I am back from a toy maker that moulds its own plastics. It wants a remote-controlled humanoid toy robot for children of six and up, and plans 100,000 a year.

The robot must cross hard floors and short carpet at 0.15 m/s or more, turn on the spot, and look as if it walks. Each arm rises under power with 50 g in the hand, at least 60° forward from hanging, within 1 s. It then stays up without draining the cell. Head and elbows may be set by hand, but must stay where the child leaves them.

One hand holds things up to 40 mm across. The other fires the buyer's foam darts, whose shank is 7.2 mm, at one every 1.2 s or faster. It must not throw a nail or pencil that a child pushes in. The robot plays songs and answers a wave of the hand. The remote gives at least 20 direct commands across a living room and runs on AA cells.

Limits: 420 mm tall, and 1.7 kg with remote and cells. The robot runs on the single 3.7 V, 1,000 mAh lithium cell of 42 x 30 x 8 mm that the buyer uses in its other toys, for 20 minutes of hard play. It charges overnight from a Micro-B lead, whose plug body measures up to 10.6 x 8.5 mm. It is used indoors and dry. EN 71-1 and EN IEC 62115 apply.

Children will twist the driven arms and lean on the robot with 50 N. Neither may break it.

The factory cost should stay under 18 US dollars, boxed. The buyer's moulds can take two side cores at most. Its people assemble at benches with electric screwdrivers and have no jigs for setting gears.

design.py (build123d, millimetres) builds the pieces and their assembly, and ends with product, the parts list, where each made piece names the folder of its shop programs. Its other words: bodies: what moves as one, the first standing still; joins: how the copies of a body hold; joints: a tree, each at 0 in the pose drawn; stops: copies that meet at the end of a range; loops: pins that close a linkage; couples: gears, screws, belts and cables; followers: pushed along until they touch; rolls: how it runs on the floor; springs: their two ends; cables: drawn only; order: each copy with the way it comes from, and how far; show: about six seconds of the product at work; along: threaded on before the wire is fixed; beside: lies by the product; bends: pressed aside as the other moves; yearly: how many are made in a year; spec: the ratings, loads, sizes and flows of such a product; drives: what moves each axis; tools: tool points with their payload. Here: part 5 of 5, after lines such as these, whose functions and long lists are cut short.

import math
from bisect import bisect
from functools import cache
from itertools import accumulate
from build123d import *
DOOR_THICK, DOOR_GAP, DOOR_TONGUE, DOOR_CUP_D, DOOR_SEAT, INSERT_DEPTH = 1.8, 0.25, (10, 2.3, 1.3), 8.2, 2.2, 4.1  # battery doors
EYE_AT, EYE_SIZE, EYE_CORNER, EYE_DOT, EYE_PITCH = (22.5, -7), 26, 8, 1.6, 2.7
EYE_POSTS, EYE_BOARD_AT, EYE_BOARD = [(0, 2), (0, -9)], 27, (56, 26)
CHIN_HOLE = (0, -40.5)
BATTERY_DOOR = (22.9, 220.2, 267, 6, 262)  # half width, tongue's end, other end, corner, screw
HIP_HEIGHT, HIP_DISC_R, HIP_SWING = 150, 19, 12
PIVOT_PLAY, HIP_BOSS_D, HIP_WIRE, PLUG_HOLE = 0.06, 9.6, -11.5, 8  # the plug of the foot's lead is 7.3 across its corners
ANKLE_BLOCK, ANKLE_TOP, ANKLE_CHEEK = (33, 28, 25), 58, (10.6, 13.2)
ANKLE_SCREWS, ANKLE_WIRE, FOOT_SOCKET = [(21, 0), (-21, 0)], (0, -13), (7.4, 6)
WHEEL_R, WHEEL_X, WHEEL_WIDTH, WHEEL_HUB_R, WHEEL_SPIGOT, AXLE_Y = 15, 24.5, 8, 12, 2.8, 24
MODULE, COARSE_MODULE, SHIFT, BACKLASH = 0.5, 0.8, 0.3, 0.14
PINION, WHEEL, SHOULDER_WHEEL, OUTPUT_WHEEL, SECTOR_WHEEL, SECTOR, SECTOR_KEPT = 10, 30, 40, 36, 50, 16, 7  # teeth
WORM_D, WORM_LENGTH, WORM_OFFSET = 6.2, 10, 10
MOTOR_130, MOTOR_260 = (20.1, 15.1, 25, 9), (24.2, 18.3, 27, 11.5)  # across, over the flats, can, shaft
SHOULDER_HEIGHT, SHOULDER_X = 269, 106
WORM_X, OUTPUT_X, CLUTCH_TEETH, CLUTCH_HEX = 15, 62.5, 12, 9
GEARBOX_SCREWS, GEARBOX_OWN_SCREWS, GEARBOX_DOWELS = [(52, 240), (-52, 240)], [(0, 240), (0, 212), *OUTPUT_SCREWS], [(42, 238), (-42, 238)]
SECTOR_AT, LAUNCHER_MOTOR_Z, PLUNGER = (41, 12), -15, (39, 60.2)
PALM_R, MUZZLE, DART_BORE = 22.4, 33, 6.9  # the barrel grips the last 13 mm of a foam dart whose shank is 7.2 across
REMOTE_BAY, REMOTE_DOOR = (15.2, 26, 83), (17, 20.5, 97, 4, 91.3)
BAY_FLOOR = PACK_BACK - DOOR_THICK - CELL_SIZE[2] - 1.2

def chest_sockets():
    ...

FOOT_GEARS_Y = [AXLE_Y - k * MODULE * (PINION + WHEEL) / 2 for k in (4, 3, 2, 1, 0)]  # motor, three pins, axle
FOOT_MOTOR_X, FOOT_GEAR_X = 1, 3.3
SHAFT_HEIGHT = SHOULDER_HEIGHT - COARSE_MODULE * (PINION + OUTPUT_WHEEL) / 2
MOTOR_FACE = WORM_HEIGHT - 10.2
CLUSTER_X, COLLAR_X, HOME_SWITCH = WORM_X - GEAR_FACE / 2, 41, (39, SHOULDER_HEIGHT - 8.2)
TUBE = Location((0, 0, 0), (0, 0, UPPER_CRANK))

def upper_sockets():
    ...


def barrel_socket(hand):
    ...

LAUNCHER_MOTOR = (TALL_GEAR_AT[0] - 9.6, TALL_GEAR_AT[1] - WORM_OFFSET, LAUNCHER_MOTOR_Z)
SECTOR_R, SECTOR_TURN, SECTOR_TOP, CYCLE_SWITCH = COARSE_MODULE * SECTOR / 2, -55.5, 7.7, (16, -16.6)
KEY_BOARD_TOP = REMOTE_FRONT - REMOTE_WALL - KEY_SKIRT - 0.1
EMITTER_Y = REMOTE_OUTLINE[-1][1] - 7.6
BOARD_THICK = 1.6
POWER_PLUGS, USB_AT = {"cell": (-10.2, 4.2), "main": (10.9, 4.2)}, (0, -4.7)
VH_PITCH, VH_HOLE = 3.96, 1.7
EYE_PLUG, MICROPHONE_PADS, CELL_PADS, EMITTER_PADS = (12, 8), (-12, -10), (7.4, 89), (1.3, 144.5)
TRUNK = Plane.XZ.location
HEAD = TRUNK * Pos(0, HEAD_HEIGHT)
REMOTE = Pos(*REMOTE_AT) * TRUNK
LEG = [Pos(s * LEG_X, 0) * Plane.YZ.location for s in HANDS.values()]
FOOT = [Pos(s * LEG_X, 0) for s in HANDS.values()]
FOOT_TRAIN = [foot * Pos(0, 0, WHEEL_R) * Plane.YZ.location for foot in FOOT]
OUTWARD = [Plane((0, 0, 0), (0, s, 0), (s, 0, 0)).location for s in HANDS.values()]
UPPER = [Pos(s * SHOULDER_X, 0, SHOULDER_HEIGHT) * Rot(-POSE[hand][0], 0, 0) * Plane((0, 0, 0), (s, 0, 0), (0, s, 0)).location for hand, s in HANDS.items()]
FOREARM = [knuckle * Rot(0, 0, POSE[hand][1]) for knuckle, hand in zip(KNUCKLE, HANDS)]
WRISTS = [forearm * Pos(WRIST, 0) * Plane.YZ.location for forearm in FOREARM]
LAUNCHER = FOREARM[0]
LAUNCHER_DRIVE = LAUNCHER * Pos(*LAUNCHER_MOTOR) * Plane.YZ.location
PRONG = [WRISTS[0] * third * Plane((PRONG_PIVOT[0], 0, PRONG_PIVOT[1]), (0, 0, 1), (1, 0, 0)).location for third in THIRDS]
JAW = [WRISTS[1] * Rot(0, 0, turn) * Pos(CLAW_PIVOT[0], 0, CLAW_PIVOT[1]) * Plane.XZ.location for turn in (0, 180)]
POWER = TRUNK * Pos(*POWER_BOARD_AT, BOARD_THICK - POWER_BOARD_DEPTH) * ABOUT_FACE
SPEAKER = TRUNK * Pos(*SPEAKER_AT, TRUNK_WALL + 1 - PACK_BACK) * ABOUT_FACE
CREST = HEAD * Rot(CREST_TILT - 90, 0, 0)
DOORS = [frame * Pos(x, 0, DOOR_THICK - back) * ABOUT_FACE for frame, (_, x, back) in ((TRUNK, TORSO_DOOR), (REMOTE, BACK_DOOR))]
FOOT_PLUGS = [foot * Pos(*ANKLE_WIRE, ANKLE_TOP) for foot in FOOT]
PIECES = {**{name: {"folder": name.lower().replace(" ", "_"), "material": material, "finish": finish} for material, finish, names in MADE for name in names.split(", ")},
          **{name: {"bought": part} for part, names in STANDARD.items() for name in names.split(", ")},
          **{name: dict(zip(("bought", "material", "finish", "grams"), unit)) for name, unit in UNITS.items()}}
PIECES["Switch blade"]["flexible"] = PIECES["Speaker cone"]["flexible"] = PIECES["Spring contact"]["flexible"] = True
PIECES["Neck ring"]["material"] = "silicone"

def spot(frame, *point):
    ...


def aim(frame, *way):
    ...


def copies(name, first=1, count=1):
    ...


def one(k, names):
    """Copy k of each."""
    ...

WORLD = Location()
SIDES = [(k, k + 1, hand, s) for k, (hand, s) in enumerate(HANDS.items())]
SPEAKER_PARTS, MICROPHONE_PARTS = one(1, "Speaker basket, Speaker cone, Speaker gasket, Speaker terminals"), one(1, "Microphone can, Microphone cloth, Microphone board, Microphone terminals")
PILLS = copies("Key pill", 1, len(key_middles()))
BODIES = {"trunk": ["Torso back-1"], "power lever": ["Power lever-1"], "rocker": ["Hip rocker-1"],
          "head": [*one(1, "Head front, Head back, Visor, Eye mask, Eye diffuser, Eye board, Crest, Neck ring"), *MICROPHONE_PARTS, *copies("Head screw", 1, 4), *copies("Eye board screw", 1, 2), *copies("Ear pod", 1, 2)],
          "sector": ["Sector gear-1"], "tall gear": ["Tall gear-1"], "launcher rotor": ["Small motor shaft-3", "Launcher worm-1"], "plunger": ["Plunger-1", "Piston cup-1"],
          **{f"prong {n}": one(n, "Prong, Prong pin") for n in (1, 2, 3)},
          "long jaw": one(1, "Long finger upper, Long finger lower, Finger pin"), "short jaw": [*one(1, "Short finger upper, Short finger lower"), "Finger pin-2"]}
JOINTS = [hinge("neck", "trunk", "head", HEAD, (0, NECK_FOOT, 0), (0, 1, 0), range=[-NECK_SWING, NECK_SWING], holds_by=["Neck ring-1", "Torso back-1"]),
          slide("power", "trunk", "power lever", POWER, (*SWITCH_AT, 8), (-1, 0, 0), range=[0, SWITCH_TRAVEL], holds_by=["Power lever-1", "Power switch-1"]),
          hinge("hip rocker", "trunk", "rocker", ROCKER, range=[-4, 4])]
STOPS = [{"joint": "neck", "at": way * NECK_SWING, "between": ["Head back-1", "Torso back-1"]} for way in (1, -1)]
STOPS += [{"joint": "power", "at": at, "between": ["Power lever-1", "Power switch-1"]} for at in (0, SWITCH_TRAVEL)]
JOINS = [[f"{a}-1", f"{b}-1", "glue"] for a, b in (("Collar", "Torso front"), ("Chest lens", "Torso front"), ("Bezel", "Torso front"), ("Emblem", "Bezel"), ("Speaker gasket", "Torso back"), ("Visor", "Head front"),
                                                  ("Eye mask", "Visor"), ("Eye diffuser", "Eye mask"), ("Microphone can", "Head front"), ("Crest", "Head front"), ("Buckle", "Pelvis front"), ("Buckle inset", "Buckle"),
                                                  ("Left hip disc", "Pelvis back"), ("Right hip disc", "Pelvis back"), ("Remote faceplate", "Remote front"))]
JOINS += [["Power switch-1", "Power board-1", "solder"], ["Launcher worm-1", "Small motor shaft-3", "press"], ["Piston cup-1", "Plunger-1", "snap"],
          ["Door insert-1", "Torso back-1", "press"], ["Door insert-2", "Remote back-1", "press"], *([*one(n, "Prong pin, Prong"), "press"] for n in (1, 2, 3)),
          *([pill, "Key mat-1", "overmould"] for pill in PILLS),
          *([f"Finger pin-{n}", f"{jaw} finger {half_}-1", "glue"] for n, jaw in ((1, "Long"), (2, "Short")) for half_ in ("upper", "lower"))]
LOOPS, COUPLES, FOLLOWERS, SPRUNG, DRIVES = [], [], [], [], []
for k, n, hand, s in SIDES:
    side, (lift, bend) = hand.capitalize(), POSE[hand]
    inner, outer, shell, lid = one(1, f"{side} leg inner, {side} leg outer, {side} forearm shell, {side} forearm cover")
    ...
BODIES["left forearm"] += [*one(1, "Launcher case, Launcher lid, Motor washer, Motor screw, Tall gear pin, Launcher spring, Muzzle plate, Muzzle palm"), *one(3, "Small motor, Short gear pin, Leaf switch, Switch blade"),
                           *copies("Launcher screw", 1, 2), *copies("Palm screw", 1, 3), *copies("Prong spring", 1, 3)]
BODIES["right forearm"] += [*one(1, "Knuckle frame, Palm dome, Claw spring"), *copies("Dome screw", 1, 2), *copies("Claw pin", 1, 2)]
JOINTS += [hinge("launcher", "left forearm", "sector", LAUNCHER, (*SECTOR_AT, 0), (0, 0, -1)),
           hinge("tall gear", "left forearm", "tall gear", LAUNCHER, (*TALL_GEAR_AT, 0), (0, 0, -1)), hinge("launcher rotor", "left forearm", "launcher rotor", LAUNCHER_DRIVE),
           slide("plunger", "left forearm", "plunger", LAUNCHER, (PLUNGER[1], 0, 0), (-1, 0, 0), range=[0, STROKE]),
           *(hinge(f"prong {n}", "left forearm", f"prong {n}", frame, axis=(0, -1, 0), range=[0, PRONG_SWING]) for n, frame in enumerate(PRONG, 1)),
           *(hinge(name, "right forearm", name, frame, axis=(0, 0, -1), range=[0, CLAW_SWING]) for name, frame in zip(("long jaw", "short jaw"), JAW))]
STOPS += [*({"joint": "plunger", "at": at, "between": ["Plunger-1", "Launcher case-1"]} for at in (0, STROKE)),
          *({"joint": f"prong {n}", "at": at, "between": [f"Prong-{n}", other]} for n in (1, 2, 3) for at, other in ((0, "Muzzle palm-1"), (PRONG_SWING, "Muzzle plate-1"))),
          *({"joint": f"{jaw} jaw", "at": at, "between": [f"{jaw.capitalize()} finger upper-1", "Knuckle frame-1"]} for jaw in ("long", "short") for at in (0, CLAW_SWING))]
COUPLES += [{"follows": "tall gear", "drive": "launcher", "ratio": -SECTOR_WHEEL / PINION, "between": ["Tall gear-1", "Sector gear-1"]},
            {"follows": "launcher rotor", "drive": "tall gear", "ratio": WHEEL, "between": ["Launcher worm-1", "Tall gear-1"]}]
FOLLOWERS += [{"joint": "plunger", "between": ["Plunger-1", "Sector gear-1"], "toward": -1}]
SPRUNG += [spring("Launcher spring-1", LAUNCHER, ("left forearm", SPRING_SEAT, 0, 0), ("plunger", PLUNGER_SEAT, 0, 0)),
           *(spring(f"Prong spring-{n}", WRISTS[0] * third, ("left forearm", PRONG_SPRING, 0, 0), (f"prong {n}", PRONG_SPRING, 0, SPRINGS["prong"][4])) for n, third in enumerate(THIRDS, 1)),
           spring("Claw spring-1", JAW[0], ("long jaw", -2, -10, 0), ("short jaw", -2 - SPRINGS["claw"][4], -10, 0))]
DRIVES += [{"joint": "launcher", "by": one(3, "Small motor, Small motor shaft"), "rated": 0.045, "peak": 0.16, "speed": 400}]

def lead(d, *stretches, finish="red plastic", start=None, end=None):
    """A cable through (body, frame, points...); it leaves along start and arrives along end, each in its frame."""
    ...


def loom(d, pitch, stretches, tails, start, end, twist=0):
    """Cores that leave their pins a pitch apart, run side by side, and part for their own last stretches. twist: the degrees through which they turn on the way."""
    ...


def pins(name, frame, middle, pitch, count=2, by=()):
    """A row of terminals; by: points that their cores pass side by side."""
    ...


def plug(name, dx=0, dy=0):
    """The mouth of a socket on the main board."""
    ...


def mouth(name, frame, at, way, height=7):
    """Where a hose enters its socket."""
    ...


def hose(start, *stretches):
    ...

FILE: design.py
# From the main board over the gearbox, through the left shoulder's journal and past the elbow.
TO_FOREARM = [("trunk", TRUNK, plug("launcher"), (24, 265, 29), (38, 268, 22), (50, 268.5, 16.5), (56, 271.5, 15), (58, 278, 14.5), (63, 284, 13), (73, 286.5, 11.5), (81, 290, -2), (84.6, 286, -13), (84.6, 278, -19)),
              ("left upper arm", UPPER[0], (-21.4, -12, 0), (-20.7, -6.5, 0), (-15, -3, 0), (-7, -5, 0)), ("left upper arm", UPPER[0] * TUBE, (-2, -9.3, 0), (10, -9.8, 0), (24, -9.8, 0), (38, -9.8, 0))]
LAUNCHER_TAILS = [*pins("left forearm", LAUNCHER, (LAUNCHER_MOTOR[0] - MOTOR_130[2] - 3, LAUNCHER_MOTOR[1], LAUNCHER_MOTOR_Z), (0, 0, 0.66 * MOTOR_130[0]), by=[(-3, -12, -11), (7, -9, -17)]),
                  *pins("left forearm", LAUNCHER, (CYCLE_SWITCH[0] - 8, CYCLE_SWITCH[1], 0), (0, 0, 2.4), by=[(-4, -15, -6)])]
# Rails: the lithium cell, 3.7 V, 10 A, goes through a resettable fuse and a transistor, which the slide switch turns on, to the main board, by JST VH plugs (10 A).
# It gives 2.4 A with all motors at their rated torque, and 5.3 A at most. USB, 5 V, charges it at 0.26 A. A regulator on the main board makes 3 V, 0.25 A, for controller, memory, receiver and microphone.
# Main board: a bridge for each of the five motors, which limits it to 1 A and brakes it, with a resettable fuse in its lead; an amplifier for the speaker, 0.43 W at most. Each has a twin lead and a keyed plug.
# Each foot's lead ends in a second plug, on the ankle block. The controller reads the current of the motors that have no clutch, its two gesture sensors, the two home switches and the launcher's cycle switch on twin leads,
# and the infrared receiver and the microphone through the six-core lead to the eye board.
# That lead joins like pins, red on pin 1. The launcher's lead has its motor on pins 1 and 2 and its switch on 3 and 4; the microphone's can goes to ground by the black core.
# Remote: two AA cells, 3 V, 0.1 A, feed its board, which drives the infrared LED.
# The cell's lead has an in-line plug that lies in its bay, and the four hoses are ornaments, cemented into their sockets
CABLES = [*loom(1.7, (0, 2.5, 0), [("trunk", TRUNK, (-2, 253.5, -BAY_FLOOR - 0.1), (-3, 251, -31), (-9, 238, -26))], pins("trunk", POWER, (*POWER_PLUGS["cell"], -10), (0, VH_PITCH, 0)), (0, 0, 1), (0, 0, 1)),
          *loom(1.7, (0, VH_PITCH, 0), [("trunk", POWER, (*POWER_PLUGS["main"], -10)), ("trunk", TRUNK, (-34.5, 228, -20), (-35, 216, -10), (-34, 211, 6), (-31, 207.5, 21), (-21, 207, 28.5))],
                pins("trunk", TRUNK, plug("supply", 0, 3.5), (VH_PITCH, 0, 0)), (0, 0, -1), (0, 1, 0)),
          *loom(0.9, (2, 0, 0), [("trunk", TRUNK, plug("speaker"), (-28, 210.5, 29), (-37, 212, 20), (-40, 218, 0), (-41, 232, -17), (-34, 241, -26), (-27, 242, -35))],
                pins("trunk", SPEAKER, (0, -8.9, -3.9), (2.7, 0, 0)), (0, -1, 0), (0, 0, 1)),
          *loom(0.8, (-2, 0, 0), [("trunk", TRUNK, plug("head"), (0, 264, 24.5), (0, 263.6, 11)), ("head", HEAD, (0, -52, 3.5), (2, -32, 3), (9, -8, 8))],
                pins("head", HEAD, (EYE_PLUG[0], EYE_AT[1] + EYE_PLUG[1], EYE_BOARD_AT - 6), (2, 0, 0), 6), (0, 1, 0), (0, 0, 1), twist=180),
          *loom(0.8, (-1.9, 0, 0), [("head", HEAD, (*CHIN_HOLE, 25.1), (-3, -36, 20), (-9, -24, 19))],
                pins("head", HEAD, (MICROPHONE_PADS[0], EYE_AT[1] + MICROPHONE_PADS[1], EYE_BOARD_AT), (-3, 0, 0)), (0, 0, -1), (0, 0, 1)),
          *loom(0.9, (-2, 0, 0), TO_FOREARM, LAUNCHER_TAILS, (0, 1, 0), (1, 0, 0)),
          hose(mouth("trunk", TRUNK, *chest_sockets()[0]), ("trunk", WORLD, (70, -4, 199), (86, -20, 215)), ("left upper arm", WORLD, (95, -40, 243)), mouth("left upper arm", UPPER[0], *upper_sockets()[0])),
          hose(mouth("trunk", TRUNK, *chest_sockets()[1]), ("trunk", WORLD, (-71, 13, 198), (-84, 33, 208), (-94, 29, 229)), mouth("right upper arm", UPPER[1], *upper_sockets()[0])),
          hose(mouth("left upper arm", UPPER[0], *upper_sockets()[1]), ("left upper arm", WORLD, (165, 17, 278), (205, -2, 274)), ("left forearm", WORLD, (212, -35, 243), (178, -68, 213), (140, -88, 216)), mouth("left forearm", FOREARM[0], *barrel_socket("left"))),
          hose(mouth("right upper arm", UPPER[1], *upper_sockets()[1]), ("right upper arm", WORLD, (-154, -5, 273), (-180, -6, 255)), ("right forearm", WORLD, (-192, -5, 220), (-178, -2, 189)), mouth("right forearm", FOREARM[1], *barrel_socket("right"))),
          lead(1, ("trunk", REMOTE, (7.4, REMOTE_BAY[1] + 0.2, 1.4), (0, REMOTE_BAY[1] + 2.5, 1.6), (-7.4, REMOTE_BAY[1] + 0.2, 1.4)))]

for k, n, hand, s in SIDES:
    rear, under = MOTOR_FACE - MOTOR_260[2] - 3, KEY_BOARD_TOP - BOARD_THICK
    CABLES += [*loom(1.1, (0, 2, 0), [("trunk", TRUNK, plug(f"{hand} shoulder", 0, -2), (s * 44, 231, 29), (s * 44, 221, 22), (s * 35, 209, 12), (s * 28.4, 201, 5.5), (s * 26.5, 195, 5.5), (s * 21, 191.5, 8))],
                     pins("trunk", TRUNK, (s * WORM_X, rear, WORM_OFFSET), (0, 0, 0.66 * MOTOR_260[0])), (s, 0, 0), (0, 1, 0)),
               *loom(0.9, (0, 2, 0), [("trunk", TRUNK, plug(f"{hand} shoulder", 0, 2), (s * 44, 243, 28), (s * 41, 252, 20), (s * 29, 258, 12), (s * 25.5, HOME_SWITCH[1], 4.5))],
                     pins("trunk", TRUNK, (s * (HOME_SWITCH[0] - 8), HOME_SWITCH[1], 0), (0, 0, 2.4)), (s, 0, 0), (s, 0, 0)),
               *loom(1.1, (2, 0, 0), [("trunk", TRUNK, plug(f"{hand} foot"), (s * 3, 207, 28), (s * 1.8, 200, 18), (s * 2, 178, 9), (s * 4, 163, 6), (s * 9, 151, 6), (s * 14, 142, 4), (s * 23, HIP_HEIGHT + HIP_WIRE, 0), (s * 40, HIP_HEIGHT + HIP_WIRE, 0)),
                                      (f"{hand} leg", LEG[k], (-1.5, 137, -s * 15), (-4.6, 128, -s * 13.5), (-6, 112, -s * 12), (-11, 92, -s * 3))],
                     pins(f"{hand} foot", FOOT_PLUGS[k], (0, 0, 6.9), (2, 0, 0), by=[(0, 0, 13)]), (0, -1, 0), (0, 0, -1)),
               *loom(1.1, (2, 0, 0), [(f"{hand} foot", FOOT[k], (*ANKLE_WIRE, ANKLE_TOP - 5), (*ANKLE_WIRE, 47), (-9, -13, 36), (-24, -15, 33), (-32.5, -16, 27.5))],
                     pins(f"{hand} foot", FOOT[k], (FOOT_MOTOR_X - MOTOR_130[2] - 3, FOOT_GEARS_Y[0], WHEEL_R), (0, 0, 0.66 * MOTOR_130[0])), (0, 0, -1), (1, 0, 0)),
               lead(1, ("trunk", REMOTE, (s * 7.4, REMOTE_BAY[2] - 0.2, 1.4), (s * CELL_PADS[0], CELL_PADS[1], under)), start=(0, 1, 0), end=(0, 1, 1)),
               lead(0.8, ("trunk", REMOTE, (s * EMITTER_PADS[0], EMITTER_Y - 4, 0), (s * EMITTER_PADS[0], EMITTER_PADS[1], under)), start=(0, -1, 0), end=(0, -1, 1))]


def put(what, frame=None, way=(0, 0, 1), travel=50, **more):
    return {"put": what if isinstance(what, list) else [what], **({"from": aim(frame, *way), "travel": travel} if frame else {}), **more}


def rolled_in(what, frame, middle, away, module, count, lift=(0, 0, 1)):
    """A gear that rolls into mesh, about its pitch point, as it sinks into its seats. away: from its mate."""
    away, lift = Vector(away), Vector(lift)
    turn = {"at": spot(frame, *(Vector(middle) - away * (module * count / 2))), "axis": aim(frame, *away.cross(lift)), "angle": 16}
    return put(what, turn=turn, path=[aim(frame, *((away * 2.4 + lift * 0.6) * module)), aim(frame, *(lift * 50))])


def group(name, *steps):
    return {"group": name, "steps": list(steps)}


BACK = (0, 0, -1)


def foot_steps(k, n, hand, s):
    """Each shaft is made up by itself and laid into its seats in the sole."""
    train, foot, shafts = FOOT_TRAIN[k], FOOT[k], range(3 * k + 1, 3 * k + 4)
    return [*(group(f"wheel {j}", put(f"Wheel-{j}"), put(f"Tyre-{j}", train, travel=15)) for j in (2 * k + 1, 2 * k + 2)),
            group(f"{hand} foot motor", put(one(n, "Small motor, Small motor shaft")), put(f"Motor pinion-{n}", train)),
            *(group(f"cluster {j}", put(f"Cluster gear-{j}"), put(f"Gear pin-{j}", train)) for j in shafts),
            group(f"{hand} axle", put(f"Shaft gear-{n}"), put(f"Wheel axle-{n}", train, travel=90), put(f"@wheel {2 * k + 1}", train), put(f"@wheel {2 * k + 2}", train, BACK)),
            group(f"{hand} rollers", put(f"Roller pin-{n}"), put(f"Roller-{2 * k + 1}", train), put(f"Roller-{2 * k + 2}", train, BACK)),
            group(f"{hand} shoe", put(f"Foot cover-{n}"), put(f"Foot band-{n}", foot, travel=60), put(f"Ankle block-{n}", foot), put(copies("Ankle screw", 2 * k + 1, 2), foot, BACK, 60),
                  put(f"Foot socket-{n}", foot), put(f"Leg link-{n}", foot), put(f"Link pin-{n}", train, travel=80)),
            group(f"{hand} foot", put(f"Sole-{n}"), put(f"@{hand} foot motor", foot),
                  *(rolled_in(what, foot, (0, y, WHEEL_R), (0, 1, 0), MODULE, WHEEL) for what, y in zip((*(f"@cluster {j}" for j in shafts), f"@{hand} axle"), FOOT_GEARS_Y[1:])),
                  *(put(what, foot) for what in (f"Gear cover-{n}", copies("Gear cover screw", 3 * k + 1, 3), f"@{hand} rollers", f"@{hand} shoe")),
                  put(copies("Sole screw", 5 * k + 1, 5), foot, BACK))]


def drive_steps(k, n, hand, s):
    out = OUTWARD[k]
    return [group(f"{hand} clutch", put(f"Clutch hub-{n}"), *(put(copy, out, BACK) for copy in one(n, "Output gear, Clutch spring, Clutch collar, Clutch screw"))),
            group(f"{hand} gear shaft", put(f"Gear shaft-{n}"), put(f"Shoulder gear-{n}", out, BACK), put(f"Shoulder pinion-{n}", out)),
            group(f"{hand} worm wheel", put(f"Cluster gear-{n + 6}"), put(f"Short gear pin-{n}", out, BACK)),
            group(f"{hand} shoulder motor", put(one(n, "Shoulder motor, Shoulder motor shaft")), put(f"Worm-{n}", WORLD))]


def train_steps(k, n, hand, s):
    return [put(f"@{hand} worm wheel", TRUNK), rolled_in(f"@{hand} gear shaft", TRUNK, (0, SHAFT_HEIGHT, 0), (0, 1, 0), MODULE, SHOULDER_WHEEL), put(f"@{hand} shoulder motor", TRUNK),
            put(one(n, "Leaf switch, Switch blade"), TRUNK), rolled_in(f"@{hand} clutch", TRUNK, (0, SHOULDER_HEIGHT, 0), (0, 1, 0), COARSE_MODULE, OUTPUT_WHEEL)]


def arm_steps(k, n, hand, s):
    forearm, upper, side, loose = FOREARM[k], UPPER[k], hand.capitalize(), {f"Cuff-{n}": aim(WRISTS[k], 0, 0, 5.3)}
    return [group(f"{hand} upper arm", put(f"Upper arm shell-{n}"), *(put(what, upper) for what in (f"Elbow knuckle-{n}", f"Upper arm cover-{n}", copies("Upper arm screw", 3 * k + 1, 3)))),
            group(f"{hand} arm", put(f"@{hand} hand"), *([put("@launcher", forearm, (-1, 0, 0), 70)] if hand == "left" else []), put(f"{side} forearm shell-1", forearm, travel=70, aside=loose),
                  *(put(what, forearm, BACK, 70) for what in (*one(n, "Click spring, Click disc"), f"@{hand} upper arm")), put(f"{side} forearm cover-1", forearm, BACK, 70, aside=loose),
                  put([f"Elbow screw-{n}", *copies(f"{side} forearm screw", 1, 2)], forearm, BACK), put(f"Elbow cap-{n}", forearm, (-1, 0, 0), 70))]


def leg_steps(k, n, hand, s):
    out, side = OUTWARD[k], hand.capitalize()
    return [put(f"{side} leg inner-1", out, travel=200), put(one(n, "Axle cap washer, Ankle pin"), out, travel=150), put(f"@{hand} foot", out, travel=220),
            put(f"Leg spring-{n}", out, travel=150), put(f"Foot plug-{n}", path=[[0, 0, 15], [s * 150, 0, 0]]), put(f"{side} leg outer-1", out, travel=150),
            put(copies("Leg screw", 4 * k + 1, 4), out, travel=150), put(one(n, "Thigh pad, Shin pad"), out, travel=120), put(f"Knee inset-{n}", TRUNK, travel=120)]


def door_steps(k, name, door):
    """The door is hooked in by its tongue and swung shut; its screw goes through the washer, which stays on it."""
    place = DOORS[k]
    swing = {"at": spot(place, 0, door[1], DOOR_THICK), "axis": aim(place, 1, 0, 0), "angle": 25}
    return [put(f"Retaining washer-{k + 1}", place), put(name, place, (0, 1, 1), 70, turn=swing), put(f"Door screw-{k + 1}", place)]


ORDER = [*(step for side in SIDES for steps in (foot_steps, drive_steps) for step in steps(*side)),
         group("gearbox", put("Gearbox back-1"), *(step for side in SIDES for step in train_steps(*side)), put("Gearbox front-1", TRUNK), put(copies("Gearbox screw", 1, len(GEARBOX_OWN_SCREWS)), TRUNK, BACK)),
         group("launcher motor", put(one(3, "Small motor, Small motor shaft")), put("Launcher worm-1", LAUNCHER_DRIVE)),
         group("plunger", put("Plunger-1"), put("Piston cup-1", LAUNCHER, (1, 0, 0))),
         *(group(f"prong {n}", put(f"Prong-{n}"), put(f"Prong pin-{n}", frame, (0, 1, 0))) for n, frame in enumerate(PRONG, 1)),
         group("launcher", put("Launcher case-1"), *(put(what, LAUNCHER) for what in ("Tall gear pin-1", "Short gear pin-3", "Tall gear-1", "@launcher motor", "Motor washer-1", "Motor screw-1", "@plunger",
                                                                                     "Launcher spring-1", "Sector gear-1", one(3, "Leaf switch, Switch blade"), "Launcher lid-1", copies("Launcher screw", 1, 2)))),
         group("left hand", put("Muzzle palm-1"), *(put(f"@prong {n}", WRISTS[0], BACK, turn={"at": spot(frame, 0, 0, 0), "axis": aim(frame, 0, -1, 0), "angle": 90}) for n, frame in enumerate(PRONG, 1)),
               *(put(what, WRISTS[0], BACK) for what in ("Cuff-1", copies("Prong spring", 1, 3), "Muzzle plate-1", copies("Palm screw", 1, 3)))),
         *(group(f"{jaw.lower()} jaw", put(f"{jaw} finger lower-1"), put(f"Finger pin-{n}", frame), put(f"{jaw} finger upper-1", frame)) for n, jaw, frame in zip((1, 2), ("Long", "Short"), JAW)),
         group("right hand", put("Knuckle frame-1"), *(put(what, WRISTS[1]) for what in ("Cuff-2", "Claw spring-1", "Palm dome-1")), put(copies("Dome screw", 1, 2), WRISTS[1], BACK),
               *(step for n, jaw, frame in zip((1, 2), ("long", "short"), JAW) for step in (put(f"@{jaw} jaw", WRISTS[1], travel=90), put(f"Claw pin-{n}", frame)))),
         *(step for side in SIDES for step in arm_steps(*side)),
         group("shoulders", put("@gearbox"), *(put(f"@{hand} arm", OUTWARD[k]) for k, _, hand, _ in SIDES)),
         group("face", put("Visor-1"), *(put(what, HEAD, BACK) for what in (*one(1, "Eye mask, Eye diffuser, Eye board"), copies("Eye board screw", 1, 2)))),
         group("head", put("Head front-1"), *(put(what, HEAD, BACK, 70) for what in (MICROPHONE_PARTS, "@face", "Head back-1", copies("Head screw", 1, 4))),
               *(put(f"Ear pod-{n}", OUTWARD[k]) for k, n, _, _ in SIDES), put("Crest-1", CREST), put("Neck ring-1", HEAD, (0, -1, 0))),
         group("power board", put("Power board-1"), put(one(1, "Power switch, Power lever"), POWER)),
         group("main board", put("Main board-1"), put(copies("Sensor hood", 1, 2), TRUNK)),
         group("back", put("Torso back-1"), *(put(copy, TRUNK, BACK) for copy in one(1, "Door insert, Left shoulder cap back, Right shoulder cap back"))),
         group("key mat", put(PILLS), put("Key mat-1", REMOTE)),
         group("chest", put("Torso front-1"), put("@main board", TRUNK, BACK), put(copies("Main board screw", 1, 4), TRUNK, BACK), *(put(copy, TRUNK) for copy in one(1, "Chest lens, Collar, Bezel, Emblem, Left shoulder cap front, Right shoulder cap front"))),
         group("pelvis front", put("Pelvis front-1"), *(put(copy, TRUNK, BACK) for copy in one(1, "Hip rocker, Rocker washer, Rocker screw")), *(put(copy, TRUNK) for copy in one(1, "Buckle, Buckle inset"))),
         group("remote front", put("Remote front-1"), put("Remote faceplate-1", REMOTE), put("@key mat", REMOTE, BACK), put("Remote board-1", REMOTE, BACK)),
         group("remote", put("Remote back-1"), put([*one(1, "Spring contact, Plus contact"), *one(2, "Spring contact, Plus contact, Door insert")], REMOTE, BACK), put("Emitter-1", REMOTE), put("@remote front", REMOTE),
               *(put(what, REMOTE, BACK) for what in (copies("Remote screw", 1, 4), "AA cell-1", "AA cell-2")), *door_steps(1, "Remote door-1", REMOTE_DOOR)),
         put("@back"), *(put(what, TRUNK, travel=130) for what in (SPEAKER_PARTS, "@power board", copies("Power board screw", 1, 2), "@shoulders")), put(copies("Gearbox mounting screw", 1, 2), TRUNK, BACK, 70),
         *(put(what, TRUNK, travel=200) for what in ("@head", "Waist half-2", "Waist half-1", "@chest")), put(copies("Torso screw", 1, 6), TRUNK, BACK, 70),
         put("Pelvis back-1", TRUNK, BACK, 70), put("@pelvis front", TRUNK, travel=200), put(copies("Pelvis screw", 1, 4), TRUNK, BACK, 70),
         *(put(f"{hand.capitalize()} hip disc-1", OUTWARD[k], travel=200) for k, _, hand, _ in SIDES), put(one(1, "Hip axle, Link rod"), OUTWARD[0], travel=280),
         *(step for side in SIDES for step in leg_steps(*side)),
         put("Pouch cell-1", TRUNK, BACK), *door_steps(0, "Battery door-1", BATTERY_DOOR), put("@remote", WORLD, (1, 0, 0), 100)]

product = {
    "name": "Airbot remote-controlled toy robot",
    "yearly": 100000,
    "pieces": PIECES, "bodies": BODIES, "joins": JOINS, "joints": JOINTS, "stops": STOPS, "loops": LOOPS, "couples": COUPLES, "followers": FOLLOWERS, "springs": SPRUNG,
    "bends": [["Switch blade-1", "Clutch collar-1"], ["Switch blade-2", "Clutch collar-2"], ["Switch blade-3", "Plunger-1"]],
    "rolls": {"along": [0, -1, 0], "wheels": [*([f"{hand} wheels", f"Tyre-{2 * k + 1}"] for k, _, hand, _ in SIDES), *([f"{hand} roller {j}", f"Roller-{2 * k + j}"] for k, _, hand, _ in SIDES for j in (1, 2))]},
    "drives": DRIVES,
    "tools": [{"on": "Muzzle palm-1", "at": spot(WRISTS[0], 0, 0, MUZZLE), "payload_kg": 0.05}, {"on": "Palm dome-1", "at": spot(WRISTS[1], 0, 0, 45), "payload_kg": 0.05}],
    "cables": CABLES, "order": ORDER,
    "beside": ["Remote back-1", "Remote front-1"],  # the remote stands by itself and is no part of the trunk
    "show": [{"light": True, "move": {"roll": 60, "left hip": -10, "left shoulder": -70, "right shoulder": 70}, "seconds": 1.5},
             {"move": {"roll": 120, "left hip": 10, "left shoulder": -20, "right shoulder": 20, "neck": -25, "right elbow": -45, "long jaw": 25, "short jaw": 25}, "seconds": 1.5},
             {"move": {"left hip": 0, "left shoulder": 0, "left elbow": -15, "neck": 20, "launcher": 200, "long jaw": 0, "short jaw": 0, "prong 1": 20, "prong 2": 20, "prong 3": 20}, "seconds": 1.3},
             {"move": {"launcher": 360}, "seconds": 0.5},
             {"move": {"roll": 0, "left elbow": 0, "right elbow": 0, "right shoulder": 0, "neck": 0, "prong 1": 0, "prong 2": 0, "prong 3": 0}, "seconds": 1.4}],
    "spec": {"grams": 1300, "volts": 3.7},
}
